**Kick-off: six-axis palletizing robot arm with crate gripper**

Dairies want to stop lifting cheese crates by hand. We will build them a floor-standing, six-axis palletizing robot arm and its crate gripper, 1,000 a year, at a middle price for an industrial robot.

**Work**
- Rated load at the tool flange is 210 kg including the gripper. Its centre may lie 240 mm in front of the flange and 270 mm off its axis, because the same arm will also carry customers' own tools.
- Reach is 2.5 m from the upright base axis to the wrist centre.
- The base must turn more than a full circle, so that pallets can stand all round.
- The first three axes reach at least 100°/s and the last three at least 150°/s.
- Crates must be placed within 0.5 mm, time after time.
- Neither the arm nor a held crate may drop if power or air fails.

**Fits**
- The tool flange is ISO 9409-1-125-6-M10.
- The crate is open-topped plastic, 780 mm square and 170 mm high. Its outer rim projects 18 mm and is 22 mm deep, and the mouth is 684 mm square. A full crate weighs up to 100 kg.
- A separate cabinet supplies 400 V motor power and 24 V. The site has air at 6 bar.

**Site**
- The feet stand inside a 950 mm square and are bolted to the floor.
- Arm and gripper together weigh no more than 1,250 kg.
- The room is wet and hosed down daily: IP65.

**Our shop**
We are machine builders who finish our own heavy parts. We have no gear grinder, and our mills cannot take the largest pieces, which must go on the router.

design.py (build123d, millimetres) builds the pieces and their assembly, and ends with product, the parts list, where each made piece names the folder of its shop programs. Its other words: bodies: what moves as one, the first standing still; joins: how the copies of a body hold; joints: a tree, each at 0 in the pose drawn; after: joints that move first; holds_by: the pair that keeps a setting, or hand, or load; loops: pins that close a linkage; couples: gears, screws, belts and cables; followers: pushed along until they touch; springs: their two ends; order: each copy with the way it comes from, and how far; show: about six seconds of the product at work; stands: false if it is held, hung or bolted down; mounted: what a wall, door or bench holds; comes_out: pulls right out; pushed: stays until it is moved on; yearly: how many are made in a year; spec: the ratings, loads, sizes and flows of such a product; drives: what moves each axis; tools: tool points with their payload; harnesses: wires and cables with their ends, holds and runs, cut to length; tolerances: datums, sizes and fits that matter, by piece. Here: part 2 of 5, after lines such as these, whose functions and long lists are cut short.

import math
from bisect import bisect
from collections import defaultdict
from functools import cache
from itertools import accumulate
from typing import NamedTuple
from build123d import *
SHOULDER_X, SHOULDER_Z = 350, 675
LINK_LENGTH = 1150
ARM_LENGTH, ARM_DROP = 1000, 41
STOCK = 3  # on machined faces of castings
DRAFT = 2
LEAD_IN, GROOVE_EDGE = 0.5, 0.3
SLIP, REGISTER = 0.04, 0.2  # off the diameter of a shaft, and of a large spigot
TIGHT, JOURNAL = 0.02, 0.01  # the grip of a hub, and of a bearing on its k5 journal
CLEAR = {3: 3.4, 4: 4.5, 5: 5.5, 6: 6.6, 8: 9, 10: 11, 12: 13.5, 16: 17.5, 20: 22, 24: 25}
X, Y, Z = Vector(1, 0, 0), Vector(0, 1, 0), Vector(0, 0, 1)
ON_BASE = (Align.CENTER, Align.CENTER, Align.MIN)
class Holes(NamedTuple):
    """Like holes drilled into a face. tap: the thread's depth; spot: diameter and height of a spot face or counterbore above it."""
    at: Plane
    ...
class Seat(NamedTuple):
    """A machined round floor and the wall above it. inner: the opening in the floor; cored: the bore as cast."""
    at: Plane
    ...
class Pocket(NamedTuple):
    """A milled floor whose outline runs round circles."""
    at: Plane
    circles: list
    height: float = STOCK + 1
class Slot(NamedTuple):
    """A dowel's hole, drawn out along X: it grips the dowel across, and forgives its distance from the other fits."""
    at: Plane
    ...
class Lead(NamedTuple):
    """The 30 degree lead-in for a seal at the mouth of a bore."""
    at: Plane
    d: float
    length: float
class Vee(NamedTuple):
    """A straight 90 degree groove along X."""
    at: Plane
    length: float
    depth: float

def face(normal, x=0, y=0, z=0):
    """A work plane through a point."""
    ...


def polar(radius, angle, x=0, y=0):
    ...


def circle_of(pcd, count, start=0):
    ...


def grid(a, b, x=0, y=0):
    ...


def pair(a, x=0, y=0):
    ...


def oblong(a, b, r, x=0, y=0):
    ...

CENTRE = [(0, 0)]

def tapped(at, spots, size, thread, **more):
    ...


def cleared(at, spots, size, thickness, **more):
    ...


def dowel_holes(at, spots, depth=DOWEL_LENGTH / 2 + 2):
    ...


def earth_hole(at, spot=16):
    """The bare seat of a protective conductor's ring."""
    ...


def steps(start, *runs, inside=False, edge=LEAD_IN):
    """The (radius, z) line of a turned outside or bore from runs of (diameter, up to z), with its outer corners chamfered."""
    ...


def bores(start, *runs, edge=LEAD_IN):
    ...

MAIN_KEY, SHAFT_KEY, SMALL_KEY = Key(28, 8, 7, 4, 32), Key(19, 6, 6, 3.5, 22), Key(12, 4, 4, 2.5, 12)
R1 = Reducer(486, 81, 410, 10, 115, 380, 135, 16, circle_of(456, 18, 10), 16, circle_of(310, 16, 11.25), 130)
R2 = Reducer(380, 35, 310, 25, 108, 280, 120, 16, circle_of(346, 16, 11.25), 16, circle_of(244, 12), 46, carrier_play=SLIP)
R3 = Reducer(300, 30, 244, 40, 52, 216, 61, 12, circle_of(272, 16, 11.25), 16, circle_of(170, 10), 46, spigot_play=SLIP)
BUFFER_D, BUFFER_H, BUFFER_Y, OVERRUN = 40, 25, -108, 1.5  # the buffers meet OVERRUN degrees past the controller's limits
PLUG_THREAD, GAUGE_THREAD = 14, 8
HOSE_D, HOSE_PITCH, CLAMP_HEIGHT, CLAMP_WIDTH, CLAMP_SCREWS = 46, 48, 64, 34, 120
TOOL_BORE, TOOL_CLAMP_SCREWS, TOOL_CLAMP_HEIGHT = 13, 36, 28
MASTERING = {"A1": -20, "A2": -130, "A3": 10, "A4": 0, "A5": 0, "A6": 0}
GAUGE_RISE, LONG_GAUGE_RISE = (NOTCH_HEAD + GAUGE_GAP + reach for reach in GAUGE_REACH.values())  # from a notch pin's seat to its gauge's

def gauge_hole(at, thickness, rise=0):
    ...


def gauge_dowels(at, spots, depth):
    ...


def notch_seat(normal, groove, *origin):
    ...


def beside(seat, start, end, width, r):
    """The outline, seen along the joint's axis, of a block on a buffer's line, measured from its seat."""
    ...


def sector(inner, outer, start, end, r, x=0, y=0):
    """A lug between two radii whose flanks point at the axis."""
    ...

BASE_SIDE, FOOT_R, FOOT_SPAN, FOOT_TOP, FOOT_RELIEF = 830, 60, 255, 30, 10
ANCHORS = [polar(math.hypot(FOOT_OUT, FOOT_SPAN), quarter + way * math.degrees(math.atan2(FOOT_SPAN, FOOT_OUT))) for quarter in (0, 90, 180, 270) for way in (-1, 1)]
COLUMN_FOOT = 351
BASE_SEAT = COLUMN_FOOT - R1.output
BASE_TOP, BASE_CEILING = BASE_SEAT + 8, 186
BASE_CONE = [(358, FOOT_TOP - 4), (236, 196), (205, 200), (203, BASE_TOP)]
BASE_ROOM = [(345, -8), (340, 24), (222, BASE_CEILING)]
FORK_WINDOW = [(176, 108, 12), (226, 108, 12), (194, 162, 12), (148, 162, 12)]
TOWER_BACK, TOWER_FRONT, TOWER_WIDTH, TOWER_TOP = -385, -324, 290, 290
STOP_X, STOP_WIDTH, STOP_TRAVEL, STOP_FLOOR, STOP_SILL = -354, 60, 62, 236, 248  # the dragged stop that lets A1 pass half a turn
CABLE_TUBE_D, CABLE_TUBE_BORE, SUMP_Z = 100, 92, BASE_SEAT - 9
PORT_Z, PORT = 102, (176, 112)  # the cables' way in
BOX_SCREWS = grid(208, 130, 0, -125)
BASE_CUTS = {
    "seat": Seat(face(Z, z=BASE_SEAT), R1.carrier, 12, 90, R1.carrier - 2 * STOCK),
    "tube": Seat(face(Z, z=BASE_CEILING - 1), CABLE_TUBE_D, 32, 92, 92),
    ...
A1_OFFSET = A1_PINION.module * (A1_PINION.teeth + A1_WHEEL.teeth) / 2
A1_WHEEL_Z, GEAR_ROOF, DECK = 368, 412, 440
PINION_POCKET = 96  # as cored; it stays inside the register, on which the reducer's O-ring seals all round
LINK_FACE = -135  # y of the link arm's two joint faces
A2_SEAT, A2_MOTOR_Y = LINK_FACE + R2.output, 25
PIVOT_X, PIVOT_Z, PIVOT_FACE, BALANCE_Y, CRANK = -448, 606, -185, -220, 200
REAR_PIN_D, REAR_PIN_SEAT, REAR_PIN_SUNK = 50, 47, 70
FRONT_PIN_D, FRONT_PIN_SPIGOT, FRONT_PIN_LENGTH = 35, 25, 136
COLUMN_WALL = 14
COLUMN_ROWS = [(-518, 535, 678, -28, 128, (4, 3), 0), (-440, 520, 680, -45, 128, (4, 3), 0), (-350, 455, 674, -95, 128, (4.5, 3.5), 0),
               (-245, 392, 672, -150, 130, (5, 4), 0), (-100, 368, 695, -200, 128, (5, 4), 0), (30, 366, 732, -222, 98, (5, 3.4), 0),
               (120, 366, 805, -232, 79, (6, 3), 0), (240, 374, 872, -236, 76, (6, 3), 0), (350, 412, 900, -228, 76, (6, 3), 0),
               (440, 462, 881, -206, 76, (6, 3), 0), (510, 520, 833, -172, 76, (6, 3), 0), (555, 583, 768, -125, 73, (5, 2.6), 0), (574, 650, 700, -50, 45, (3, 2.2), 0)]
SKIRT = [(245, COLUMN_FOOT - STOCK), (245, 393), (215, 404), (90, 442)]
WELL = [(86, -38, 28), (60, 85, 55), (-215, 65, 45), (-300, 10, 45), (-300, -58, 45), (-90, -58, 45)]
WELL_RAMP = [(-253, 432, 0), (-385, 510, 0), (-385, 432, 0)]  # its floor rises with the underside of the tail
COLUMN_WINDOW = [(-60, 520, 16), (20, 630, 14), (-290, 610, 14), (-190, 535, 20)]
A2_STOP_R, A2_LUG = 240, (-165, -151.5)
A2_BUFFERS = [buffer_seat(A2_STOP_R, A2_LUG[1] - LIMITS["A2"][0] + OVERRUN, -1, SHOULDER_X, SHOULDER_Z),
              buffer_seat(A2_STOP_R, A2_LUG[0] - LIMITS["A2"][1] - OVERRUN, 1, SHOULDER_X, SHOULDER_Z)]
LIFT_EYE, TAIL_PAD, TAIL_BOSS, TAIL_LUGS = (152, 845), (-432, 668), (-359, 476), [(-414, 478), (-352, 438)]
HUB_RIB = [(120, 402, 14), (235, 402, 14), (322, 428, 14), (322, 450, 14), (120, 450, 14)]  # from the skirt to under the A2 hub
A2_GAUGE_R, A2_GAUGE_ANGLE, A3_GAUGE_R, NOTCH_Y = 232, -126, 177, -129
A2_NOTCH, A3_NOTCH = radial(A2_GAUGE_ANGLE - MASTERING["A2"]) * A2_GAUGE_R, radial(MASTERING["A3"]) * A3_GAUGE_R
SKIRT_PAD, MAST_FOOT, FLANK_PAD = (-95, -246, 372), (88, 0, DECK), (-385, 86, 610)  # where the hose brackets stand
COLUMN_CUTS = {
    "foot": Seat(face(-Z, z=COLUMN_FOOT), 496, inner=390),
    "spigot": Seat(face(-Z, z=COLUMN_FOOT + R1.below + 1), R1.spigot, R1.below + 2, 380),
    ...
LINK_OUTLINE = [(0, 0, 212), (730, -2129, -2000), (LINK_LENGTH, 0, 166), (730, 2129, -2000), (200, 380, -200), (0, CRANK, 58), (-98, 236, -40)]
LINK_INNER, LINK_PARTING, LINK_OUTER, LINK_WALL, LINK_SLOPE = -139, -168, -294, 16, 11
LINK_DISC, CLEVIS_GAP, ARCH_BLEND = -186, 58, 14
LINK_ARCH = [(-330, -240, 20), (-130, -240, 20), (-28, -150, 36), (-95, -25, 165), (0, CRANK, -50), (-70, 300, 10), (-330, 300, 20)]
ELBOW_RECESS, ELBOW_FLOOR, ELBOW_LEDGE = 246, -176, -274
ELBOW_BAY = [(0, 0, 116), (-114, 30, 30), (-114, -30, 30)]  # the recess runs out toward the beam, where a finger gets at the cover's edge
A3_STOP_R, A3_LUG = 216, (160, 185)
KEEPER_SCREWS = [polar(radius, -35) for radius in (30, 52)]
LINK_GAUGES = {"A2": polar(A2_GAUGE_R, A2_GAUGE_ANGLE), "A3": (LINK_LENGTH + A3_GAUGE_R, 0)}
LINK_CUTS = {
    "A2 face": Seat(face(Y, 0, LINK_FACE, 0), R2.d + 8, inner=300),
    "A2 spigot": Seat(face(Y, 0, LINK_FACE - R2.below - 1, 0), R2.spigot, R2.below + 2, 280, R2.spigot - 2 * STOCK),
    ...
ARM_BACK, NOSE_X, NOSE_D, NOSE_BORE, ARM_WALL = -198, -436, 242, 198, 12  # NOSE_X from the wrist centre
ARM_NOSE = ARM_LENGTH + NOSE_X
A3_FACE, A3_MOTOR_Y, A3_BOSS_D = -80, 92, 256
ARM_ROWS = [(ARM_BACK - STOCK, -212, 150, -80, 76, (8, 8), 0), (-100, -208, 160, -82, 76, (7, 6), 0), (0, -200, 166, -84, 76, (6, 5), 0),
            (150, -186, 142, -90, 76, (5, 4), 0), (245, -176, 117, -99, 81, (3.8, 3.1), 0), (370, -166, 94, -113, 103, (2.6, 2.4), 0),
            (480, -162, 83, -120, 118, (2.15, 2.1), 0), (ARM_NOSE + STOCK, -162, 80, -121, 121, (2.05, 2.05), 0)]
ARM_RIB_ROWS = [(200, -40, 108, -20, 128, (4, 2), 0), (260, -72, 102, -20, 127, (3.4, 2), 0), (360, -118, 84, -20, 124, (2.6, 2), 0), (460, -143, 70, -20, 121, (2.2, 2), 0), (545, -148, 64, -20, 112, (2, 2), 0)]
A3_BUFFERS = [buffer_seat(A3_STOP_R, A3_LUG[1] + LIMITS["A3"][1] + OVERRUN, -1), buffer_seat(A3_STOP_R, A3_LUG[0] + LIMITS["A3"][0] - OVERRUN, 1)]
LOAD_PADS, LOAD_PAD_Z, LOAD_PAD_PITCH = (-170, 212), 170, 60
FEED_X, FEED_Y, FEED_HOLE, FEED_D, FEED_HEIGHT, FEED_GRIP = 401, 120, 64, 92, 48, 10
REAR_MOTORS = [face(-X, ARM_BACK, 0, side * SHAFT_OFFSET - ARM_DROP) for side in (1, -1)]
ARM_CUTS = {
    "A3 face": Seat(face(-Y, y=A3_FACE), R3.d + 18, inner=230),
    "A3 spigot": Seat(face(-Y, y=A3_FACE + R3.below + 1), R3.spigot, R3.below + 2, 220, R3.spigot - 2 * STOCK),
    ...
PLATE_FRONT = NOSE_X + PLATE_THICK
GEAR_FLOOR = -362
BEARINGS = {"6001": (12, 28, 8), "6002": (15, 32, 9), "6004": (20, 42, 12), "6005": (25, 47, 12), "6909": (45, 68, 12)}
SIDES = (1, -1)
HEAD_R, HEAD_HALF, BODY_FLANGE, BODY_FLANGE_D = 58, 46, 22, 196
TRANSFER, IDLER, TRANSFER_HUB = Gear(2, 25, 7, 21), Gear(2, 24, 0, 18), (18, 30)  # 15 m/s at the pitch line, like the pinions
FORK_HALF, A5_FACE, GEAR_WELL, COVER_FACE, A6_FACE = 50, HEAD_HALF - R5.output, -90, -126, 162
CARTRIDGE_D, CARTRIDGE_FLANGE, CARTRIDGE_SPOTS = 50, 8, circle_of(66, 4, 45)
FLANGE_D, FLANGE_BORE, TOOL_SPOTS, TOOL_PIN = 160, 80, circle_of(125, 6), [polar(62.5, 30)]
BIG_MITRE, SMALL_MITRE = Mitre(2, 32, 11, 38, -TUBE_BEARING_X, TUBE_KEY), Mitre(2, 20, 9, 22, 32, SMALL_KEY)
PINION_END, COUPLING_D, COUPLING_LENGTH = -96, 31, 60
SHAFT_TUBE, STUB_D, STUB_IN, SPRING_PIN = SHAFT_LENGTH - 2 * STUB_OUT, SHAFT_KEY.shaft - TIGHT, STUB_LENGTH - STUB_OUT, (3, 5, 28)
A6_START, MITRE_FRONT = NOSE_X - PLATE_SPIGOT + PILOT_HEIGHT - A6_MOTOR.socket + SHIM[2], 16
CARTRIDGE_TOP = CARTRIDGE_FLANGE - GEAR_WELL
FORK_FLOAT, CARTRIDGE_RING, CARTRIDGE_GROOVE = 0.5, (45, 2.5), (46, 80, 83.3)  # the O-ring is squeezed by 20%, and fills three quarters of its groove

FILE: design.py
CARTRIDGE_OUTSIDE = steps(SMALL_MITRE.back, (BEARINGS["6909"][0] - TIGHT, HEAD_HALF + FORK_FLOAT), (CARTRIDGE_D - SLIP, CARTRIDGE_GROOVE[1]), CARTRIDGE_GROOVE[::2],
                          (CARTRIDGE_D - SLIP, -GEAR_WELL), (80, CARTRIDGE_TOP), edge=GROOVE_EDGE)
CARTRIDGE_OUTSIDE[3:5] = [(CARTRIDGE_D / 2 - 1, HEAD_HALF + FORK_FLOAT), ((CARTRIDGE_D - SLIP) / 2, HEAD_HALF + 2.5)]  # the lead-in for the seal's lip
CARTRIDGE_INSIDE = bores(SMALL_MITRE.back, (28, SMALL_MITRE.back + 8), (24, -GEAR_WELL), (28, CARTRIDGE_TOP))
CARTRIDGE_HOLES = cleared(face(Z, z=CARTRIDGE_TOP), CARTRIDGE_SPOTS, 5, CARTRIDGE_FLANGE)
CROSS_LENGTH = CARTRIDGE_TOP + TRANSFER.end - MITRE_FRONT
CROSS_KEYS = [SMALL_KEY.at(z) for z in (8, CROSS_LENGTH - 8)]
CABLE_TUBE_LENGTH = DECK + 8 - BASE_CEILING
CABLE_TUBE_R = (CABLE_TUBE_D + 3 * TIGHT) / 2
CABLE_TUBE_LINE = [(CABLE_TUBE_R - 0.5, 0), (CABLE_TUBE_R, 1.5), (CABLE_TUBE_R, CABLE_TUBE_LENGTH - 5), (CABLE_TUBE_R - 1.5, CABLE_TUBE_LENGTH)]
IDLER_LIFT = CARTRIDGE_FLANGE + (TRANSFER.start + TRANSFER.end - IDLER.end) / 2
IDLER_INSIDE = bores(0, (28, 8), (24, IDLER.end - 8), (28, IDLER.end), edge=GROOVE_EDGE)
IDLER_PIN_START, IDLER_PIN_RUNS = -22, [(12 + TIGHT + JOURNAL, 0), (16, IDLER_LIFT), (12 + JOURNAL, IDLER_LIFT + IDLER.end - 0.5)]
IDLER_PIN_HOLE, IDLER_WASHER = tapped(face(Z, z=IDLER_PIN_RUNS[-1][1]), CENTRE, 6, 12), (6.4, 16, 1.6)


def pinion_runs(gear):
    """Coupling stub, seal and bearing journal, collar, teeth, collar, front journal."""
    front = GEAR_FLOOR - PLATE_FRONT
    return [(STUB_D, PINION_END + 30), (20 + JOURNAL, 0), (25, gear.start), (gear.tip, gear.end), (20, front), (15 + JOURNAL, front + 9)]


# ---------------------------------------------------------------- Counterbalance (from the rear pivot, z toward the rod eye, x downward)
# Oil on the rod side presses on the nitrogen: 170 bar with the link arm upright, 226 bar and 6350 N m with it stretched out.
EYE_D, EYE_WIDTH, EYE_NECK, BUSH_D = 140, 68, 109, 60
BARREL_D, BARREL_BORE, ROD_D = 68, 56, 36  # bore and rod
HEAD_BACK, HEAD_FRONT, HEAD_SIZE, HEAD_CORNER, OIL_WAY_Z = 395, 445, (250, 90), 26, 412
BARREL_LENGTH = HEAD_BACK + 5 - EYE_NECK
ACCUMULATOR_D, ACCUMULATOR_LENGTH, ACCUMULATOR_X, ACCUMULATOR_STUD = 128, 180, 102, 14
GAUGE_X, FILL_X, GLAND_FLANGE, GLAND_NOSE = -84, 48, 12, 40
ROD_LENGTH, ROD_END_REACH, ROD_END_WIDTH, PISTON_LENGTH, PISTON_FLOOR = 389, 62, 40, 30, 16  # the piston's seal stays in the barrel even with the A2 buffer crushed flat
PISTON_GROOVE, ROD_GROOVE = (45, 7, 11.2), (39.1, 20, 22.8)  # diameter, from, to: ISO 7425-1 piston seal, and the O-ring between rod and piston
EYE_OUTLINE = [(0, 0, EYE_D / 2), (BARREL_D / 2 + 52, 85, -50), (BARREL_D / 2, EYE_NECK - 2, 2), (-BARREL_D / 2, EYE_NECK - 2, 2), (-BARREL_D / 2 - 52, 85, -50)]
EYE_BORE = Seat(face(-Y, y=EYE_WIDTH / 2 + 1), BUSH_D, EYE_WIDTH + 1)
BREATHER = Holes(face(X, BARREL_D / 2, 0, 14), CENTRE, 8, 11, 9, fine=1)
# The seals go on over lead-ins in the barrel and the head, and over the rod's chamfers.
BARREL_INSIDE = [(BARREL_BORE / 2, 0), (BARREL_BORE / 2, BARREL_LENGTH - 4), (BARREL_BORE / 2 + 1, BARREL_LENGTH)]
ROD_LEAD = 2
ROD_LINE = steps(0, (ROD_D, ROD_LENGTH), edge=ROD_LEAD)
WIPER, BONDED_SEALS = (ROD_D - 0.6, 45, 7), {10: (10.7, 16, 1.5), 18: (18.7, 26, 1.5)}
GLAND_SPOTS, BOOT_START = circle_of(74, 6, 30), 22
BOOT_CRESTS, BOOT_ROOT = (50, 50, 50, 50, 46, 39, 32, 32, 32), 23  # radii; the last folds are smaller, to pass the link arm's hub at full reach
HEAD_CUTS = {
    "barrel": Seat(face(-Z, z=HEAD_BACK + 5), BARREL_D + 0.2, 5),
    "bore": Seat(face(-Z, z=HEAD_FRONT + 1), BARREL_BORE, HEAD_FRONT - HEAD_BACK - 4),
    "relief": Seat(face(-Z, z=OIL_WAY_Z + 6), BARREL_BORE + 2, OIL_WAY_Z + 6 - HEAD_BACK),  # the piston passes the weld freely
    "lead-in": Lead(face(Z, z=HEAD_FRONT), BARREL_BORE, 3),
    "accumulators": Holes(face(-Z, z=HEAD_BACK + 1), pair(2 * ACCUMULATOR_X), 18, 21, 15, (28, 1), fine=1.5),
    "gland": tapped(face(Z, z=HEAD_FRONT), GLAND_SPOTS, 8, 17),
    **{f"oil way {k}": Holes(face(X * side, side * HEAD_SIZE[0] / 2, 0, OIL_WAY_Z), CENTRE, 9, 100) for k, side in enumerate(SIDES)},
    **{f"plug {k}": Holes(face(X * side, side * HEAD_SIZE[0] / 2, 0, OIL_WAY_Z), CENTRE, PLUG_THREAD, 16, 12, fine=1.5) for k, side in enumerate(SIDES)},
    "fittings": Holes(face(-Y, 0, 1 - HEAD_SIZE[1] / 2, OIL_WAY_Z), [(GAUGE_X, 0), (FILL_X, 0)], 10, 43, 13, (20, 1), fine=1),
}
GLAND_OUTSIDE = steps(-22, (BARREL_BORE - SLIP, -14), (51.2, -10), (BARREL_BORE - SLIP, 0), (HEAD_SIZE[1], GLAND_FLANGE), (56, GLAND_NOSE), edge=GROOVE_EDGE)
ROD_SEAL = (ROD_D - 1.2, 44, 8)
SEAL_GROOVE = (ROD_SEAL[1], -19, -10)  # the closed groove of a 36x44x8 rod seal, which is folded to go in
GLAND_INSIDE = bores(-22, (ROD_D + 2, sum(SEAL_GROOVE[1:]) / 2), (ROD_D + 0.06, GLAND_NOSE - WIPER[2]), (WIPER[1], GLAND_NOSE))
GLAND_HOLES = cleared(face(Z, z=GLAND_FLANGE), GLAND_SPOTS, 8, GLAND_FLANGE)
PISTON_D = BARREL_BORE - REGISTER
PISTON_OUTSIDE = steps(0, (PISTON_D, PISTON_GROOVE[1]), PISTON_GROOVE[::2], (PISTON_D, PISTON_LENGTH), edge=GROOVE_EDGE)
PISTON_INSIDE = bores(0, (CLEAR[20], PISTON_FLOOR), (ROD_D + SLIP, PISTON_LENGTH))
ROD_HOLES = [tapped(face(-Z), CENTRE, 20, 36), tapped(face(Z, z=ROD_LENGTH), CENTRE, 20, 36)]
REAR_PIN_LENGTH = REAR_PIN_SUNK + EYE_WIDTH + 2
REAR_PIN_RUNS = [(REAR_PIN_SEAT + 2 * TIGHT, REAR_PIN_SUNK), (REAR_PIN_D - SLIP, REAR_PIN_LENGTH)]  # an f7 journal: 0.08 of play is left in the pressed bush
FRONT_PIN_RUNS = [(FRONT_PIN_SPIGOT - SLIP, 30), (FRONT_PIN_D - TIGHT, FRONT_PIN_LENGTH)]
CAP_HOLES = tapped(face(Z, z=REAR_PIN_LENGTH), [(0, -14), (0, 14)], 8, 17)
PIN_HOLE = tapped(face(Z, z=FRONT_PIN_LENGTH), CENTRE, 8, 17)


# ---------------------------------------------------------------- Plates and brackets
class Plate(NamedTuple):
    """A cut plate: holes are (x, y, diameter), windows are outlines."""
    thickness: float
    outline: list
    holes: list
    windows: tuple = ()


class Angle(NamedTuple):
    """A strip with one square bend, whose outer corner is the Y axis: a foot along X and a leg along Z. Holes are (distance from the corner, y, diameter)."""
    thickness: float
    foot: float
    leg: float
    width: float
    foot_holes: list
    leg_holes: list

    @property
    def radius(self):
        return 1.5 * self.thickness


def drilled(spots, size):
    return [(x, y, CLEAR[size]) for x, y in spots]


def clamp_spots(x, y, angle, span=CLAMP_SCREWS):
    return [polar(side * span / 2, angle, x, y) for side in SIDES]


BRACKET, SPACER_D, SPACER_LENGTH = 6, 24, 56
SKIRT_CLAMP, FLANK_CLAMP, ARM_CLAMP, TOOL_CLAMP = (-170, 108, 85), (75, -55, 60), (190, 40, 0), (300, 150, 90)  # place and turn on their brackets
CORE_BORES, CORE_SCREWS = [(-18, 41.5), (28, 19.5)], 92  # for the motor cables and the signal cables
SKIRT_BRACKET = Plate(BRACKET, [(32, 0, 20), (-120, 60, -40), (*clamp_spots(*SKIRT_CLAMP)[0], 20), (-172, 22, 22), (-120, 0, 20)],
                      drilled(COLUMN_CUTS["skirt bracket"].spots + clamp_spots(*SKIRT_CLAMP), 8))
FLANK_BRACKET = Plate(BRACKET, [(-18, 0, 20), *((*p, 20) for p in clamp_spots(*FLANK_CLAMP)[::-1])], drilled(COLUMN_CUTS["flank bracket"].spots + clamp_spots(*FLANK_CLAMP), 8))
ARM_BRACKET = Plate(BRACKET, [(0, -30, 20), (300, 36, 20), (300, 176, 20), (240, 104, -40), (0, 30, 20)],
                    drilled(ARM_CUTS["load 1"].spots, 12) + drilled(clamp_spots(*ARM_CLAMP), 8) + drilled([(TOOL_CLAMP[0], TOOL_CLAMP[1] + side * TOOL_CLAMP_SCREWS / 2) for side in SIDES], 6))
APRON = Angle(4, 42, 56, CLAMP_SCREWS + 40, drilled([(26, side * CLAMP_SCREWS / 2) for side in SIDES], 8), [])  # it stiffens the arm bracket under the clamp
KEEPER = Plate(BRACKET, [(0, 0, 25), (*KEEPER_SCREWS[1], 25)], drilled(CENTRE + KEEPER_SCREWS, 8))
PIN_CAP = Plate(BRACKET, [(0, -2, 38), (0, 2, 38)], drilled(CAP_HOLES.spots, 8))
STOP_COVER = Plate(BRACKET, oblong(122, TOWER_WIDTH - 4, 14, 30), drilled(BASE_CUTS["cover"].spots, 8))
# The A1 gauge stands in a dowelled bracket on the dowelled cover, and looks at a notch pin in the ring
A1_GAUGE_Z, A1_NOTCH_R, A1_NOTCH_WAY = 330, R1.d / 2 - 1, Vector(*polar(1, 180 + MASTERING["A1"]))
A1_NOTCH = notch_seat(A1_NOTCH_WAY, Z, *(A1_NOTCH_WAY * A1_NOTCH_R + Z * (COLUMN_FOOT - A1_GAUGE_Z)))
GAUGE_BRACKET = Angle(5, 48, 46, 44, drilled([(34, side * 11) for side in SIDES], 6), [])
GAUGE_BRACKET_X = GAUGE_BRACKET.thickness - A1_NOTCH_R - GAUGE_RISE
A1_GAUGE = gauge_hole(face(X, GAUGE_BRACKET.thickness, 0, A1_GAUGE_Z - TOWER_TOP - BRACKET), GAUGE_BRACKET.thickness)
BRACKET_DOWELS = gauge_dowels(face(Z, z=GAUGE_BRACKET.thickness), [(22, side * 15) for side in SIDES], GAUGE_BRACKET.thickness)
STOP_COVER_SLOT = Slot(Plane((*BASE_CUTS["dowels"].spots[1], BRACKET), Y, Z), BRACKET + 0.5)
STOP_COVER_CUTS = {"dowel": dowel_holes(face(Z, z=BRACKET), BASE_CUTS["dowels"].spots[:1]),
                   "bracket dowels": gauge_dowels(face(Z, GAUGE_BRACKET_X - STOP_X, 0, BRACKET), [(-x, y) for x, y in BRACKET_DOWELS.spots], BRACKET),
                   "bracket": tapped(face(Z, GAUGE_BRACKET_X - STOP_X, 0, BRACKET), [(-x, y) for x, y, _ in GAUGE_BRACKET.foot_holes], 6, BRACKET + 2)}
DOG_SPOTS = R1.case_spots[-2:] + R1.case_spots[:2]
DOG_EARS = [(x + 2, y, 20) for x, y in DOG_SPOTS]
STOP_DOG = Plate(20, [*DOG_EARS[:2], (268, -35, -20), (292, 0, 15), (268, 35, -20), *DOG_EARS[2:], (0, 0, -R1.spigot / 2 - 2)], drilled(DOG_SPOTS, 16))
# The slider's bar runs in the track, its two buffers meet the ends of the sill, and the dog pushes its nose.
SLIDER_BAR, SLIDER_FLANK = oblong(31.6, STOP_WIDTH, 4), [(75, 3, 11), (46, 25, -11), (30, STOP_WIDTH / 2 - 4, 4)]
SLIDER_TOP = [*SLIDER_FLANK, *SLIDER_BAR[2:], *((x, -y, r) for x, y, r in SLIDER_FLANK[::-1])]
SLIDER_STEP, SLIDER_HEIGHT = STOP_SILL - STOP_FLOOR + 1, TOWER_TOP - STOP_FLOOR - 0.3
SLIDER_BUFFERS = [tapped(face(Y * side, 12, side * STOP_WIDTH / 2, SLIDER_STEP + BUFFER_D / 2), CENTRE, 10, 16) for side in SIDES]
ELBOW_COVER = Plate(2, [(0, 0, ELBOW_RECESS / 2 - 0.5)], drilled(LINK_CUTS["cover"].spots, 5))
MAST_X, MAST_CLAMP_Z = 56, 700
MAST = Angle(5, 48, MAST_CLAMP_Z - DECK + 20, CORE_SCREWS + 24, drilled([(MAST_FOOT[0] - MAST_X, y) for _, y in COLUMN_CUTS["mast"].spots], 8), drilled(clamp_spots(MAST_CLAMP_Z - DECK, 0, 90, CORE_SCREWS), 8))

# ---------------------------------------------------------------- Board box (z toward the rear from the base's back face, y down)
BOX_Z, BOX_SIZE, BOX_DEPTH, BOX_WALL, BOX_FLOOR = 182, (256, 296), 135, 7, 10
BOX_PORT_Y, BOX_PORT, ENTRY_FLANGE, ENTRY_DEPTH, ENTRY_GRIP, ENTRY_PAD = 74, (120, 60), (160, 80), 60, 20, 17
ENTRY_BORES, ENTRY_SPOTS, BOX_EARTH = [(CORE_BORES[0][0], 33), CORE_BORES[1]], grid(146, 56), (-70, -8)
BOARD_SIZE, BOARD_THICK, BOARD_HOLE, BOARD_Y, BOARD_LIFT = (170, 90), 1.6, 3.2, -76, 20
BOARD_SPOTS = grid(160, 80) + [(0, side * 40) for side in SIDES]
RESOLVER_PLUGS, DATA_PLUG = [(x, -28) for x in range(-55, 56, 22)], (68, 6)
DATA_NETS = ["+24V", "GND", "BUS_A", "BUS_B"]
PANEL_SPOTS = grid(BOX_SIZE[0] - 18, BOX_SIZE[1] - 18) + pair(BOX_SIZE[0] - 12, 0, 50)
BOX_CUTS = {
    "back": Pocket(face(-Z), oblong(BOX_SIZE[0] + 12, BOX_SIZE[1] + 12, 12)),
    "rim": Pocket(face(Z, z=BOX_DEPTH), oblong(BOX_SIZE[0] + 20, BOX_SIZE[1] + 20, 12)),
    "base": cleared(face(Z, 0, BOX_Z, BOX_FLOOR - 1.5), BOX_SCREWS, 8, BOX_FLOOR, spot=(16, 3)),
    "entry": tapped(face(-Z, 0, BOX_PORT_Y), ENTRY_SPOTS, 5, 10),
    "board": tapped(face(Z, 0, BOARD_Y, BOARD_LIFT), BOARD_SPOTS, 3, 8, spot=(16, STOCK)),
    "panel": tapped(face(Z, z=BOX_DEPTH), PANEL_SPOTS, 6, 15),
    "earth": earth_hole(face(Z, *BOX_EARTH, BOARD_LIFT)),
}
X30_AT, X31_AT, TOOL_SOCKET_AT, AIR_INLET_AT, EARTH_AT = (-17, 74), (-70, -95), (72, 60), (72, 96), (-85, -10)
X30_SPOTS = grid(130, 32, *X30_AT)  # size 24B bulkhead housing
PANEL = Plate(3, oblong(BOX_SIZE[0] + 6, BOX_SIZE[1] + 6, 14), drilled(PANEL_SPOTS, 6) + drilled(X30_SPOTS, 4) + [(*X31_AT, 20.5), (*TOOL_SOCKET_AT, 16.5), (*AIR_INLET_AT, 16.5), (*EARTH_AT, 9)],
              [oblong(112, 36, 3, *X30_AT)])
WASHER = (6.4, 12, 1.6)  # ISO 7089 M6: the panel's screws clamp through these, which leaves the foam squeezed by 36%
GASKET = Plate(2.5, PANEL.outline, [(x, y, WASHER[1]) for x, y in PANEL_SPOTS], [oblong(BOX_SIZE[0] - 34, BOX_SIZE[1] - 34, 14)])


def resolver_nets(axis):
    return ["EXC1", "EXC2", f"SIN{axis}_P", f"SIN{axis}_N", f"COS{axis}_P", f"COS{axis}_N", f"TEMP{axis}", "GND", "SCREEN"]


# ---------------------------------------------------------------- Gripper (from the tool flange, z toward the wrist)
CRATE_SIDE, CRATE_HEIGHT, CRATE_TOP, CRATE_RIM = 780, 170, -150, (18, 22)
CRATE_RIBS, CRATE_NOTCH = (66, 138, 250, 335, 352), 290
ADAPTER_D, ADAPTER_THICK, RAIL, RAIL_WALL, RAIL_CORNER, FRAME_SIDE, BRIDGE_X = 260, 25, 40, 3, 5, 760, 95
RAIL_OFFSET, BRIDGE_Z = (FRAME_SIDE - RAIL) / 2, -ADAPTER_THICK - RAIL / 2
RAIL_Z = BRIDGE_Z - RAIL
PAD_XS = (-170, -25, 170)  # with the pads set on the crate, the jaws pass 2 mm under its rim
CRATE_MOUTH, GUIDE_D, GUIDE_LENGTH = 684, 20, 112  # four pins enter the crate's mouth and keep it from sliding out of the jaws
GUIDE_SPOTS = grid(*[FRAME_SIDE - 2 * RAIL - GUIDE_D] * 2)
GUIDE_LINE = [(GUIDE_D / 2 - LEAD_IN, 0), (GUIDE_D / 2, LEAD_IN), (GUIDE_D / 2, GUIDE_LENGTH - 20), (4, GUIDE_LENGTH)]
ADAPTER_OUTSIDE, ADAPTER_INSIDE = steps(-ADAPTER_THICK, (ADAPTER_D, 0), (FLANGE_BORE - SLIP, 5), edge=1), bores(-ADAPTER_THICK, (50, 5))
BRIDGE_SPOTS = grid(2 * BRIDGE_X, 130)
ADAPTER_CUTS = {
    "tool": cleared(face(-Z, z=-15), TOOL_SPOTS, 10, 15, spot=(17, 10)),
    "pin": Holes(face(Z), [(x, -y) for x, y in TOOL_PIN], 10, 11, ream=True),
    "bridges": cleared(face(Z, z=-10.5), BRIDGE_SPOTS, 10, ADAPTER_THICK - 10.5, spot=(17, 10.5)),
}
SLIDE_SIZE, SLIDE_X, SLIDE_SCREWS, JAW_STROKE = (170, 56, 44), 290, 130, 30
JAW_X, SLIDE_Z = CRATE_SIDE / 2 + 6, RAIL_Z + RAIL / 2 + SLIDE_SIZE[2] / 2
JAW_DROP = SLIDE_Z - CRATE_TOP + CRATE_RIM[1] + 4
# Each jaw hangs on two rods that slide in bushes through the end rail, over its lip. The air slides are screwed to it last, and only push and pull.
JAW_ROD, JAW_ROD_Y, JAW_BUSH, JAW_SLEEVE = (15.8, 100), 290, (16.05, 18.04, 20), (18, 24, 60)  # pressed in, a bush closes to 16: that leaves 0.2 for skew, warmth and swelling
JAW_ROD_HOLE = tapped(face(-Z), CENTRE, 8, 18)
END_RAIL_HOLES = Holes(face(Y, y=RAIL / 2), pair(2 * JAW_ROD_Y), JAW_SLEEVE[1] + 0.25, RAIL + 1)
JAW = Angle(4, 26, JAW_DROP + 22, FRAME_SIDE + 16, [],
            drilled([(JAW_DROP, side * RAIL_OFFSET + dy) for side in SIDES for dy in (-16, 16)], 6) + drilled([(JAW_DROP - SLIDE_Z + RAIL_Z, side * JAW_ROD_Y) for side in SIDES], 8)
            + [(72, y, 76) for y in range(-220, 221, 110)])
VALVE_SIZE, VALVE_Y, VALVE_SCREWS, SENSOR_X, GRIPPER_CLAMP_Y = (56, 120, 56), 240, 100, 25, 140
VALVE_PORT_Y, VALVE_LEVELS = 30, (22, 44)
VALVE_INLETS = [face(-Y, x, 8 - VALVE_SIZE[1] / 2, z) for x, z in ((-17, 44), (17, 44), (17, 22))]  # air, tool cable, sensor
SWITCH_INLETS = [face(X * side, side * (VALVE_SIZE[0] / 2 + 8), 0, sum(VALVE_LEVELS) / 2) for side in (-1, 1)]  # for the right and the left jaw
SLEEVES, SLEEVE_PLAY = {6: 12, 8: 16, 10: 18}, 0.25  # welded in where a bolt of that size would crush the tube
BRIDGE_HOLES = [(y, 0, SLEEVES[10] + SLEEVE_PLAY) for _, y in BRIDGE_SPOTS[:2]] + [(*p, SLEEVES[6] + SLEEVE_PLAY) for p in pair(VALVE_SCREWS, VALVE_Y) + pair(TOOL_CLAMP_SCREWS, -GRIPPER_CLAMP_Y)]
SIDE_RAIL_HOLES = [(*p, SLEEVES[6] + SLEEVE_PLAY) for side in SIDES for p in pair(SLIDE_SCREWS, side * SLIDE_X)] + [(x, 0, SLEEVES[8] + SLEEVE_PLAY) for x in PAD_XS] + [(SENSOR_X, 0, 12.5)]
# A tray hangs under the frame on the pads' studs. It keeps the hose loops and the valve's exhaust out of the crate; a key reaches the flange's screws through it.
TRAY_DROP = 25
TRAY = Plate(3, oblong(2 * RAIL_OFFSET, FRAME_SIDE, 12),
             drilled([(x, side * RAIL_OFFSET) for x in PAD_XS for side in SIDES], 8) + [(SENSOR_X, -RAIL_OFFSET, 15)] + [(x, y, GUIDE_D + 2) for x, y in TOOL_SPOTS + GUIDE_SPOTS])


# ---------------------------------------------------------------- Sculpted bodies
def section(x, y0, y1, z0, z1, n, mid, slope, side):
    """The outline across X at x: y0 to y1 wide at height mid, z0 to z1 high. n: 2 an ellipse, 3 full, 6 nearly square; (above, below) if they differ. Both halves lean in from mid by slope, the draft."""
    y, half, edges = (y0 + y1) / 2, (y1 - y0) / 2, []
    for high, power in zip((z1 - mid, z0 - mid), n if isinstance(n, tuple) else (n, n)):
        if abs(high) < 1e-6:
            edges.append(Edge.make_line((x, y1, mid), (x, y0, mid)))
            continue
        lean = min(slope * abs(high), 0.6 * half)
        turns = [k * math.pi / 400 for k in range(401)]
        rise = [abs(math.sin(t)) ** (2 / power) if 0 < k < 400 else 0 for k, t in enumerate(turns)]
        fine = [Vector(x, y + (half - lean * r) * math.copysign(abs(math.cos(t)) ** (2 / power), math.cos(t)), mid + high * r) for t, r in zip(turns, rise)]
        run = [0, *accumulate((b - a).length for a, b in zip(fine, fine[1:]))]
        spots = [(bisect(run, s := run[-1] * k / 12) - 1, s) for k in range(1, 12)]
        points = [fine[0], *(fine[i] + (fine[i + 1] - fine[i]) * ((s - run[i]) / (run[i + 1] - run[i])) for i, s in spots), fine[-1]]
        ways = [Vector(0, -lean, way * high).normalized() * (run[-1] / 12) for way in (1, -1)]
        edges.append(Edge.make_spline(points, ways, parameters=list(range(13)), scale=False))
    return Wire([edges[side < 0], Edge.make_line((x, y0, mid), (x, y1, mid))] if side else edges)


def rounded(s, depth, how):
    """Rows that close the end s over depth: a "dome", a barrel about "y" or "z" (which narrows at its tip, for draft), or "flat" with an edge of that radius."""
    x, y0, y1, z0, z1, n, mid = s
    y, out = (y0 + y1) / 2, []
    for f in (0.12, 0.2, 0.3, 0.4, 0.5, 0.6, 0.7, 0.8, 0.87, 0.93, 0.97, 0.99, 1):
        fy, fz = {"dome": (f, f), "y": (1, f), "z": (f, 1 - (1 - f) ** 4 * 1.3), "flat": (1, 1)}[how]
        edge = abs(depth) * (1 - f) * (how == "flat")
        out.append((x + depth * (1 - math.sqrt(1 - f * f)), y + (y0 - y) * fy + edge, y + (y1 - y) * fy - edge, mid + (z0 - mid) * fz + edge, mid + (z1 - mid) * fz - edge, n, mid))
    return out


def even(rows):
    """Rows at even steps, on curves that pass through the given ones and never overshoot them: a loft through uneven sections bulges."""
    flat = [(*r[:5], *(r[5] if isinstance(r[5], tuple) else (r[5], r[5])), r[6]) for r in rows]
    steps = [math.hypot(b[0] - a[0], max(abs(v - u) for u, v in zip(a[1:5], b[1:5]))) for a, b in zip(flat, flat[1:])]
    rates = [[(v - u) / h for u, v in zip(a, b)] for a, b, h in zip(flat, flat[1:], steps)]
    slopes = [rates[0], *([2 * p * q / (p + q) if p * q > 0 else 0 for p, q in zip(a, b)] for a, b in zip(rates, rates[1:])), rates[-1]]
    out, count = [], min(max(round(sum(steps) / 15), 20), 40)
    for i in range(count):
        s, k = i * sum(steps) / (count - 1), 0
        while k < len(steps) - 1 and s > steps[k]:
            s, k = s - steps[k], k + 1
        t, h = s / steps[k], steps[k]
        r = [(1 + 2 * t) * (1 - t) ** 2 * a + t * (1 - t) ** 2 * h * p + t * t * (3 - 2 * t) * b + t * t * (t - 1) * h * q for a, b, p, q in zip(flat[k], flat[k + 1], slopes[k], slopes[k + 1])]
        out.append((*r[:5], (r[5], r[6]), r[7]))
    return out


def laid(rows, wall, start, end, past):
    rows = [(*r[:5], r[5] if len(r) > 5 else 2.5, r[6] if len(r) > 6 else (r[3] + r[4]) / 2) for r in rows]
    if wall:
        slope = lambda k, i: (rows[min(k + 1, len(rows) - 1)][i] - rows[max(k - 1, 0)][i]) / (rows[min(k + 1, len(rows) - 1)][0] - rows[max(k - 1, 0)][0])
        rows = [(r[0], *(r[i] + wall * math.hypot(1, slope(k, i)) * (1 if i % 2 else -1) for i in range(1, 5)), *r[5:]) for k, r in enumerate(rows)]
    for way, how in ((1, start), (-1, end)):
        first, rest = (rows[0], rows[1:]) if way > 0 else (rows[-1], rows[-2::-1])
        first = (first[0] + way * (wall if how else -past * bool(wall)), *first[1:])
        rows = ((rounded(first, way * max(how[0] - wall, 1), how[1]) if how else [first]) + rest)[::way]
    return even(rows)


def stave_seams(edge, count, fine=120):
    """Points along a curve from its start, closer where it bends more."""
    points = [edge @ (k / fine) for k in range(fine + 1)]
    bends = [(b - a).get_angle(c - b) for a, b, c in zip(points, points[1:], points[2:])]
    run = [0, *accumulate(math.sqrt(bend + 0.4) for bend in [bends[0], *bends])]
    spots = [(bisect(run, s := run[-1] * k / count) - 1, s) for k in range(count)]
    return [edge @ ((i + (s - run[i]) / (run[i + 1] - run[i])) / fine) for i, s in spots]


def body(rows, wall=0.0, start=None, end=None, side=0, past=1.0, draft=4.5, at=Plane.XY, staves=0):
    """A smooth solid along X through rows (x, y0, y1, z0, z1, n, mid); n and mid may be left off; mid = z0 (a flat bottom) is for solid bodies with square or dome ends only.
    start, end: (depth, "dome", "y", "z" or "flat") closes that end inside the first or last x, round or with an edge radius, and the next row lies further in than depth; None cuts it square and leaves it open.
    With wall: the room inside, which runs past an open end. side: 1 or -1 gives only what lies above or below mid; a room then reaches 1 past it, so that a half shell is the one less the other. at: where X, Y and Z lie.
    staves: each half is built from so many strips."""
    rows = [(*r[:6], r[6] - side * bool(wall)) for r in laid(rows, wall, start, end, past)]
    near = [(rows[max(k - 1, 0)], rows[min(k + 1, len(rows) - 1)]) for k in range(len(rows))]
    steep = [min(math.hypot(1, max(abs(b[1] - a[1]), abs(b[2] - a[2])) / (b[0] - a[0])), 4) for a, b in near]
    wires = [at * section(*r, math.tan(math.radians(draft)) * s, side) for r, s in zip(rows, steep)]
    return Solid.make_loft([Wire.make_polygon([p for edge in wire.edges() for p in stave_seams(edge, staves)]) for wire in wires] if staves else wires)


# ---------------------------------------------------------------- Features
def tangents(circles):
    """Start, end and direction of each straight of an outline that runs anticlockwise round circles (x, y, radius); a negative radius is a hollow."""
    runs = []
    for (ax, ay, ar), (bx, by, br) in zip(circles, [*circles[1:], circles[0]]):
        way = math.atan2(by - ay, bx - ax) + math.asin((ar - br) / math.hypot(bx - ax, by - ay))
        out = math.degrees(way) - 90
        runs.append((polar(ar, out, ax, ay), polar(br, out, bx, by), (math.cos(way), math.sin(way))))
    return runs


def belt(circles):
    """The sketch of such an outline."""
    with BuildSketch(mode=Mode.PRIVATE) as sketch:
        if len(circles) == 1:
            with Locations(circles[0][:2]):
                Circle(circles[0][2])
        else:
            runs = tangents(circles)
            with BuildLine():
                for (a, b, way), (c, _, _) in zip(runs, [*runs[1:], runs[0]]):
                    Line(a, b)
                    if math.dist(b, c) > 1e-6:
                        TangentArc(b, c, tangent=way)
            make_face()
    return sketch.sketch


def pad(at, circles, height, taper=0, edge=0, mode=Mode.ADD):
    """An outline extruded from a plane, with draft and a rounded top edge."""
    with BuildPart(mode=Mode.PRIVATE) as block:
        extrude(belt(circles), height, dir=Z)
        if taper:
            draft(block.faces().filter_by(Plane.XY, reverse=True), Plane.XY, taper)
        if edge:
            fillet(block.faces().filter_by(Plane.XY).sort_by(Axis.Z)[-1].edges(), edge)
    add(at.location * block.part, mode=mode)


def turned(outside, inside=None, at=Plane.XY, blends=(), mode=Mode.ADD):
    """A solid of revolution between two (radius, z) lines; blends: (point, radius) of corners that are rounded."""
    inside = inside or [(0, outside[0][1]), (0, outside[-1][1])]
    with BuildSketch(Plane.XZ, mode=Mode.PRIVATE) as half:
        with BuildLine():
            Polyline(*dict.fromkeys([*outside, *inside[::-1]]), close=True)
        make_face()
        for point, radius in blends:
            fillet(half.vertices().sort_by_distance((*point, 0))[0], radius)
    revolve(at.location * half.sketch, Axis(at.origin, at.z_dir), mode=mode)


def boss(at, d, height, edge=0, taper=DRAFT, mode=Mode.ADD):
    """A round boss with draft."""
    top = (d / 2 - height * math.tan(math.radians(taper)), height)
    turned([(d / 2, 0), top], at=at, blends=[(top, edge)] if edge else (), mode=mode)


def rod(at, d, length, mode=Mode.ADD):
    with Locations(at):
        Cylinder(d / 2, length, align=ON_BASE, mode=mode)


def machine(*features):
    """Cuts seats, pockets and holes into the part in hand."""
    cutters = []
    for f in features:
        with BuildPart(mode=Mode.PRIVATE) as cut:
            if isinstance(f, Seat):
                Cylinder(f.d / 2, f.height, align=ON_BASE)
            elif isinstance(f, Pocket):
                extrude(belt(f.circles), f.height, dir=Z)
            elif isinstance(f, Slot):
                extrude(belt(f.circles), f.depth, dir=-Z)
                turned([(0, -f.depth - 0.3 * f.pilot.d), (f.pilot.d / 2, -f.depth)])
            elif isinstance(f, Lead):
                turned([(f.d / 2, -f.length), (f.d / 2 + f.length * math.tan(math.radians(30)), 0)])
            elif isinstance(f, Vee):
                with Locations(Rot(45, 0, 0)):
                    Box(f.length, *[f.depth * math.sqrt(2)] * 2)
            else:
                full = f.tap or f.depth - f.ream * (f.d < 12)
                line = [(0, -f.depth - 0.3 * f.drill), (f.drill / 2, -f.depth), (f.drill / 2, -full), (f.d / 2, -full), (f.d / 2, 0)]
                turned(line + ([(f.spot[0] / 2, 0), (f.spot[0] / 2, f.spot[1])] if f.spot else []))
        cutters += [at * cut.part for at in (f.places() if isinstance(f, Holes) else [f.at.location])]
    add(cutters, mode=Mode.SUBTRACT)


def flank(module, teeth, backlash):
    """Points (radius, degrees from the tooth's middle) up a 20 degree involute, from the root to past the tip."""
    pitch, angle = module * teeth / 2, math.radians(20)
    base, root, top = pitch * math.cos(angle), pitch - 1.25 * module, pitch + 1.1 * module
    involute = lambda a: math.tan(a) - a
    half = lambda r: math.degrees((math.pi * module / 2 - backlash) / (2 * pitch) + involute(angle) - involute(math.acos(min(base / r, 1))))
    low = max(base, root)
    return [(r, half(r)) for r in dict.fromkeys([root, low, (2 * low + top) / 3 + 0.2 * module, top])]


def tooth_gap(module, teeth, backlash):
    """The gap between two teeth, about +X."""
    side = [polar(r, 180 / teeth - a) for r, a in flank(module, teeth, backlash)]
    other = [(x, -y) for x, y in side]
    with BuildSketch(mode=Mode.PRIVATE) as gap:
        with BuildLine():
            for points in (side, other):
                ThreePointArc(*points[-3:])
                if len(points) > 3:
                    Line(*points[:2])
            Line(side[0], other[0])
            Polyline(side[-1], (side[-1][0] + module, 0), other[-1])
        make_face()
    return gap.sketch


def cut_teeth(gear):
    """Spur teeth, the first on +X."""
    gap = extrude(Pos(0, 0, gear.start) * tooth_gap(gear.module, gear.teeth, gear.backlash), gear.end - gear.start, dir=Z, mode=Mode.PRIVATE)
    with PolarLocations(0, gear.teeth, 180 / gear.teeth):
        add(gap, mode=Mode.SUBTRACT)


def key_seat(key):
    reach = (key.length - key.width) / 2
    return Pocket(face(X, key.floor, 0, key.z), [(0, -reach, key.width / 2), (0, reach, key.width / 2)], key.sunk + 0.5)


def cut_keyway(key, start, end):
    with Locations((0, 0, start)):
        Box(key.roof, key.width, end - start, align=(Align.MIN, Align.CENTER, Align.MIN), mode=Mode.SUBTRACT)


# ---------------------------------------------------------------- Castings: the outside, the cored room, the machined piece
def both_ways(at, circles, up, down, edge=0):
    """A lug that straddles the parting, drafted both ways."""
    pad(at, circles, up, DRAFT, edge)
    pad(Plane(at.origin, at.x_dir, -at.z_dir), [(x, -y, r) for x, y, r in circles[::-1]], down, DRAFT, edge)


def base_feet():
    return [[(*ANCHORS[k - 1], FOOT_R - 2), (*ANCHORS[k], FOOT_R - 2)] for k in range(0, 8, 2)]


BASE_CUTS.update({f"foot {k}": Pocket(face(-Z), [(x, y, r + 6) for x, y, r in foot]) for k, foot in enumerate(base_feet())})

@cache
def base_outside():
    with BuildPart() as buttresses:
        turned([(r + 16, z - 1) for r, z in BASE_CONE[:2]], blends=[((BASE_CONE[1][0] + 16, BASE_CONE[1][1]), 24)])
        for side in SIDES:
            pad(face(Y * side), [(x, -side * z, 10) for x, z in ((205, 0), (80, 215), (-80, 215), (-205, 0))][::-side], 420, mode=Mode.SUBTRACT)
    with BuildPart() as base:
        pad(face(Z, z=FOOT_RELIEF), [(*p, FOOT_R) for p in ANCHORS], FOOT_TOP - FOOT_RELIEF, DRAFT, 5)
        for foot in base_feet():
            pad(face(-Z, z=FOOT_RELIEF), foot, FOOT_RELIEF + STOCK, DRAFT)
        turned(BASE_CONE, blends=[(BASE_CONE[1], 24), (BASE_CONE[2], 6)])
        add(buttresses.part)
        pad(face(Z, STOP_X, 0, FOOT_TOP - 2), oblong(TOWER_FRONT - TOWER_BACK + 17, TOWER_WIDTH + 12, 18), TOWER_TOP + STOCK - FOOT_TOP + 2, 1.3)
        pad(face(Z, -275, 0, FOOT_TOP - 2), oblong(150, PORT[0] + 44, 18), 172, DRAFT, 10)
    return base.part


@cache
def base_room():
    with BuildPart() as room:
        turned(BASE_ROOM, blends=[(BASE_ROOM[2], 20)])
        rod(face(Z, z=BASE_CEILING - 5), CABLE_TUBE_D - 8, 50)
        boss(face(Z, z=BASE_SEAT + STOCK), R1.carrier - 2 * STOCK, 20, taper=-DRAFT)
        for side in SIDES:
            pad(face(-Y, y=380), [(side * x, z, r) for x, z, r in FORK_WINDOW][::side], 260)
            pad(face(-Y, y=-120), [(side * x, z, r) for x, z, r in FORK_WINDOW][::side], 260)
        pad(face(X, TOWER_BACK - 20, 0, PORT_Z), oblong(*PORT, 14), 210)
        with Locations((TOWER_BACK, 0, TOWER_TOP + STOCK)):
            Box(12, TOWER_WIDTH + 16, TOWER_TOP - FOOT_TOP, align=(Align.MAX, Align.CENTER, Align.MAX))
    return room.part


def make_base_frame():
    with BuildPart() as base:
        add(base_outside())
        add(base_room(), mode=Mode.SUBTRACT)
        machine(*BASE_CUTS.values())
    return base.part


@cache
def column_outside(staves=0, full=0):
    """Its pattern is built from staves, which are left a little full."""
    with BuildPart() as column:
        add(body(COLUMN_ROWS, -full, start=(70, "z"), past=0, at=Plane.XZ, staves=staves))
        turned(SKIRT, blends=[(SKIRT[1], 10), (SKIRT[2], 300)])
        turned([(208, 0), (205.3, 76), (201, 80)], at=face(-Y, SHOULDER_X, 0, SHOULDER_Z))
        boss(face(-Y, PIVOT_X, 0, PIVOT_Z), 128, STOCK - PIVOT_FACE)
        both_ways(Plane.XZ, [(*LIFT_EYE, 42), (215, 790, 50)], 36, 20, 10)
        both_ways(Plane.XZ, oblong(72, 36, 6, *TAIL_PAD), 90, 20)
        both_ways(Plane.XZ, [(*TAIL_BOSS, 40)], 134, 20, 4)
        for x, z in TAIL_LUGS:
            both_ways(Plane.XZ, [(x, z, 16), (x + 22, z + 36, 30)], 70, 16, 6)
        pad(Plane.XZ, HUB_RIB, 80, DRAFT, 6)
        both_ways(Plane.XZ, beside(COLUMN_CUTS["A2 drain"], -24, 0, 36, 4), 18, 22, 3)
        front = A2_BUFFERS[0].at.origin
        both_ways(Plane.XZ, [(front.X + 20, front.Z, 10), (front.X + 8, front.Z + 40, 16), (front.X - 24, front.Z + 84, 10), (front.X - 22, front.Z + 7, 10)], 130, 12, 4)
        pad(Plane.XZ, beside(A2_BUFFERS[1], -42, 6, 56, 10), 130, DRAFT, 4)
        pad(face(-Y, SKIRT_PAD[0], -150, SKIRT_PAD[2]), oblong(112, 44, 12), STOCK - 150 - SKIRT_PAD[1], DRAFT)
        pad(face(Y, FLANK_PAD[0], 30, FLANK_PAD[2]), oblong(72, 48, 12), FLANK_PAD[1] + STOCK - 30, DRAFT)
    return column.part


@cache
def column_room():
    """The hollow of cheek and outrigger, open at the well and the side window."""
    with BuildPart() as room:
        add(body([(-478, 535, 672, -30, 108, (4, 3), 0), *COLUMN_ROWS[1:10]], COLUMN_WALL, at=Plane.XZ, staves=16))
        rod(face(Y, SHOULDER_X, -50, SHOULDER_Z), 404, 106)
        rod(face(-Y, PIVOT_X, -88, PIVOT_Z), 150, 60, Mode.SUBTRACT)
        rod(face(-Y, PIVOT_X, -60, PIVOT_Z), REAR_PIN_D - 8, 135)
        pad(face(Z, z=DECK), WELL, 420, -1)
        pad(face(-Y, y=200), WELL_RAMP, 400, mode=Mode.SUBTRACT)
        rod(face(Y, LIFT_EYE[0], -40, LIFT_EYE[1]), 88, 64, Mode.SUBTRACT)
        pad(face(-Y, y=260), COLUMN_WINDOW, 200)
        with Locations((0, 0, DECK - 100)):
            Box(1200, 600, 200, mode=Mode.SUBTRACT)
        pad(face(Z, -A1_OFFSET, 0, DECK - 4), oblong(200, 194, 22), 10)  # the motor's flange stands clear of the raw floor round its seat
        pad(face(Z, -A1_OFFSET, 0, DECK - 4), oblong(180, 166, 18), STOCK + 4, mode=Mode.SUBTRACT)
        turned([(182, -100), (182, -5), (166, 12), (176, 260)], at=face(Y, SHOULDER_X, 0, SHOULDER_Z), mode=Mode.SUBTRACT)
        for port in ("A2 filler", "A2 drain"):
            rod(COLUMN_CUTS[port].at.offset(-85), 40, 95, Mode.SUBTRACT)  # a boss carries the oil way across the hollow into the hub
    return room.part


@cache
def column_gear_room():
    with BuildPart() as room:
        turned([(196, COLUMN_FOOT - 10), (192.5, 377), (187, 384), (140, 402), (90, GEAR_ROOF)])
        rod(face(Z, z=GEAR_ROOF - 1), COLUMN_CUTS["tube way"].inner, 36)
        rod(face(Z, -A1_OFFSET, 0, COLUMN_FOOT - 8), PINION_POCKET, DECK - COLUMN_FOOT + 15)
    return room.part


@cache
def column_drive_room():
    """The A2 reducer's pocket and the motor's recess."""
    floor, spigot = A2_MOTOR_Y + STOCK, R2.carrier / 2 - STOCK
    with BuildPart() as room:
        turned([(166, -90), (162, A2_SEAT - 8), (spigot, A2_SEAT - 8), (spigot, A2_SEAT - STOCK), (104, A2_SEAT - STOCK), (100, A2_SEAT + 2), (74, A2_SEAT + 2),
                (72, floor - 11), (53, floor - 11), (53, floor), (146, floor), (152, floor + 6), (162, 250)], at=face(Y, SHOULDER_X, 0, SHOULDER_Z))
    return room.part


def make_column():
    with BuildPart() as column:
        add(column_outside())
        for room in (column_room(), column_gear_room(), column_drive_room()):
            add(room, mode=Mode.SUBTRACT)
        machine(*COLUMN_CUTS.values())
    return column.part


def flipped(circles):
    """The same outline on a plane that looks the other way."""
    return [(x, -y, r) for x, y, r in circles[::-1]]


@cache
def link_outside():
    out, back = face(-Y, y=LINK_PARTING), face(Y, y=LINK_PARTING)
    with BuildPart() as link:
        pad(out, LINK_OUTLINE, LINK_PARTING - LINK_OUTER, LINK_SLOPE, 20)
        pad(back, flipped(LINK_OUTLINE), LINK_INNER - LINK_PARTING, 4, 14)
        boss(back, R2.d + 4, LINK_FACE + STOCK - LINK_PARTING)
        boss(face(Y, LINK_LENGTH, LINK_PARTING), 270, LINK_FACE + STOCK - LINK_PARTING)
        lug = BUFFER_Y + BUFFER_D / 2 - LINK_PARTING
        both_ways(out, sector(208, A2_STOP_R + 20, *A2_LUG, 9), 16, lug + STOCK)
        pad(back, flipped(sector(A3_STOP_R - 14, A3_STOP_R + 24, *A3_LUG, 9, LINK_LENGTH)), lug, DRAFT, 4)
        both_ways(out, [(LINK_LENGTH + 140, 0, 34), (LINK_LENGTH + 166, 0, 25)], 22, 22, 6)
        both_ways(out, [(*polar(A2_GAUGE_R - 40, A2_GAUGE_ANGLE), 34), (*LINK_GAUGES["A2"], 16)], 22, 22, 6)
    return link.part


@cache
def link_room():
    """The beam's hollow, open under the arch at the shoulder, at the elbow's recess and at a core hole."""
    waist = [(x, y, r - LINK_WALL) for x, y, r in LINK_OUTLINE]
    with BuildPart() as lip:
        pad(face(-Y, y=LINK_DISC), [(0, 0, 500)], LINK_DISC - LINK_OUTER + 0.5)
        pad(face(-Y, y=LINK_DISC), LINK_ARCH, 120, mode=Mode.SUBTRACT)
        fillet(lip.faces().sort_by(Axis.Y)[0].inner_wires()[0].edges(), ARCH_BLEND)
    with BuildPart() as arch:
        pad(face(-Y, y=LINK_DISC), [(x, y, r + ARCH_BLEND - 2) for x, y, r in LINK_ARCH], 120)
        add(lip.part, mode=Mode.SUBTRACT)
    with BuildPart() as room:
        pad(face(-Y, y=LINK_INNER - LINK_WALL), [(0, 0, 190), *waist[1:4]], LINK_INNER - LINK_OUTER - 2 * LINK_WALL, LINK_SLOPE - 1, 10)
        rod(face(Y, y=LINK_DISC), 410, 60, Mode.SUBTRACT)
        rod(face(Y, LINK_LENGTH, LINK_OUTER), 312, 170, Mode.SUBTRACT)
        pad(face(-Y, LINK_LENGTH, ELBOW_LEDGE + LINK_WALL - STOCK), [(x, y, r + LINK_WALL) for x, y, r in ELBOW_BAY], 30, mode=Mode.SUBTRACT)
        pad(face(-Y, LINK_LENGTH, ELBOW_LEDGE - STOCK), ELBOW_BAY, 20, -8)
        add(arch.part)
        pad(face(-Y, y=LINK_DISC), [(-60, 130, 20), (45, 160, 20), (150, 270, 20), (-90, 290, 20)], CLEVIS_GAP)
        turned([(103, -ELBOW_FLOOR), (107, STOCK - ELBOW_LEDGE), (ELBOW_RECESS / 2 - STOCK, STOCK - ELBOW_LEDGE), (ELBOW_RECESS / 2 - STOCK, 6 - LINK_OUTER)], at=face(-Y, LINK_LENGTH))
        pad(face(X, LINK_LENGTH - 180, -222, 0), oblong(64, 110, 20), 100)
        rod(face(Y, 790, LINK_PARTING - 10), 46, 45)
        rod(face(Y, y=LINK_FACE - R2.below + 2), R2.spigot - 2 * STOCK, 34)
        rod(face(Y, y=LINK_FACE - R2.below - 5), 284, 10)
        rod(face(Y, LINK_LENGTH, LINK_FACE - 14), 120, 22)
    return room.part


def make_link_arm():
    with BuildPart() as link:
        add(link_outside())
        add(link_room(), mode=Mode.SUBTRACT)
        machine(*LINK_CUTS.values())
    return link.part


@cache
def arm_outside():
    (a, b, _, _), (c, d, _, _) = (beside(seat, -28, 6, 52, 8) for seat in A3_BUFFERS)
    with BuildPart() as arm:
        add(body(ARM_ROWS, at=Plane.XZ))
        add(body(ARM_RIB_ROWS, at=Plane.XZ))
        pad(Plane.XZ, [a, b, c, d, (A3_NOTCH.X, A3_NOTCH.Z, 16)], 131, DRAFT, 3)
        boss(face(-Y), R3.d + 16, STOCK - A3_FACE)
        boss(face(Y), A3_BOSS_D, A3_MOTOR_Y + STOCK)
        boss(ARM_CUTS["hood face"].at.offset(-20), FEED_D + 4, 20 + STOCK)
        for x in LOAD_PADS:
            both_ways(Plane.XZ, oblong(48, 100, 8, x, LOAD_PAD_Z + STOCK - 50), 48, 48, 4)
        drain = ARM_CUTS["drain"].at.origin
        both_ways(Plane.XZ, [(drain.X, drain.Z + 15, 22), (drain.X + 20, drain.Z + 67, 50)], 62, 12, 8)
    return arm.part


@cache
def arm_room():
    with BuildPart() as room:
        add(body([(ARM_BACK + 25, *ARM_ROWS[0][1:]), *ARM_ROWS[1:-1], (ARM_NOSE - 38, *ARM_ROWS[-1][1:])], ARM_WALL, at=Plane.XZ))
        turned([(126, 21), (152, 42), (152, 90)], at=face(-Y), mode=Mode.SUBTRACT)
        rod(face(Y, y=A3_MOTOR_Y - 31), 236, 40, Mode.SUBTRACT)
        for port in ("filler", "drain"):
            hole = ARM_CUTS[port]
            rod(hole.at.offset(-hole.depth), 28, hole.depth, Mode.SUBTRACT)
        rod(face(Y, y=40), 106, 62)
        rod(ARM_CUTS["hand hole"].at, ARM_CUTS["hand hole"].cored, 32)
        rod(face(X, ARM_NOSE - 50, 0, -ARM_DROP), NOSE_BORE - 2 * STOCK, 60)
        for at in REAR_MOTORS:
            rod(at.offset(-35), 102, 45)
    return room.part
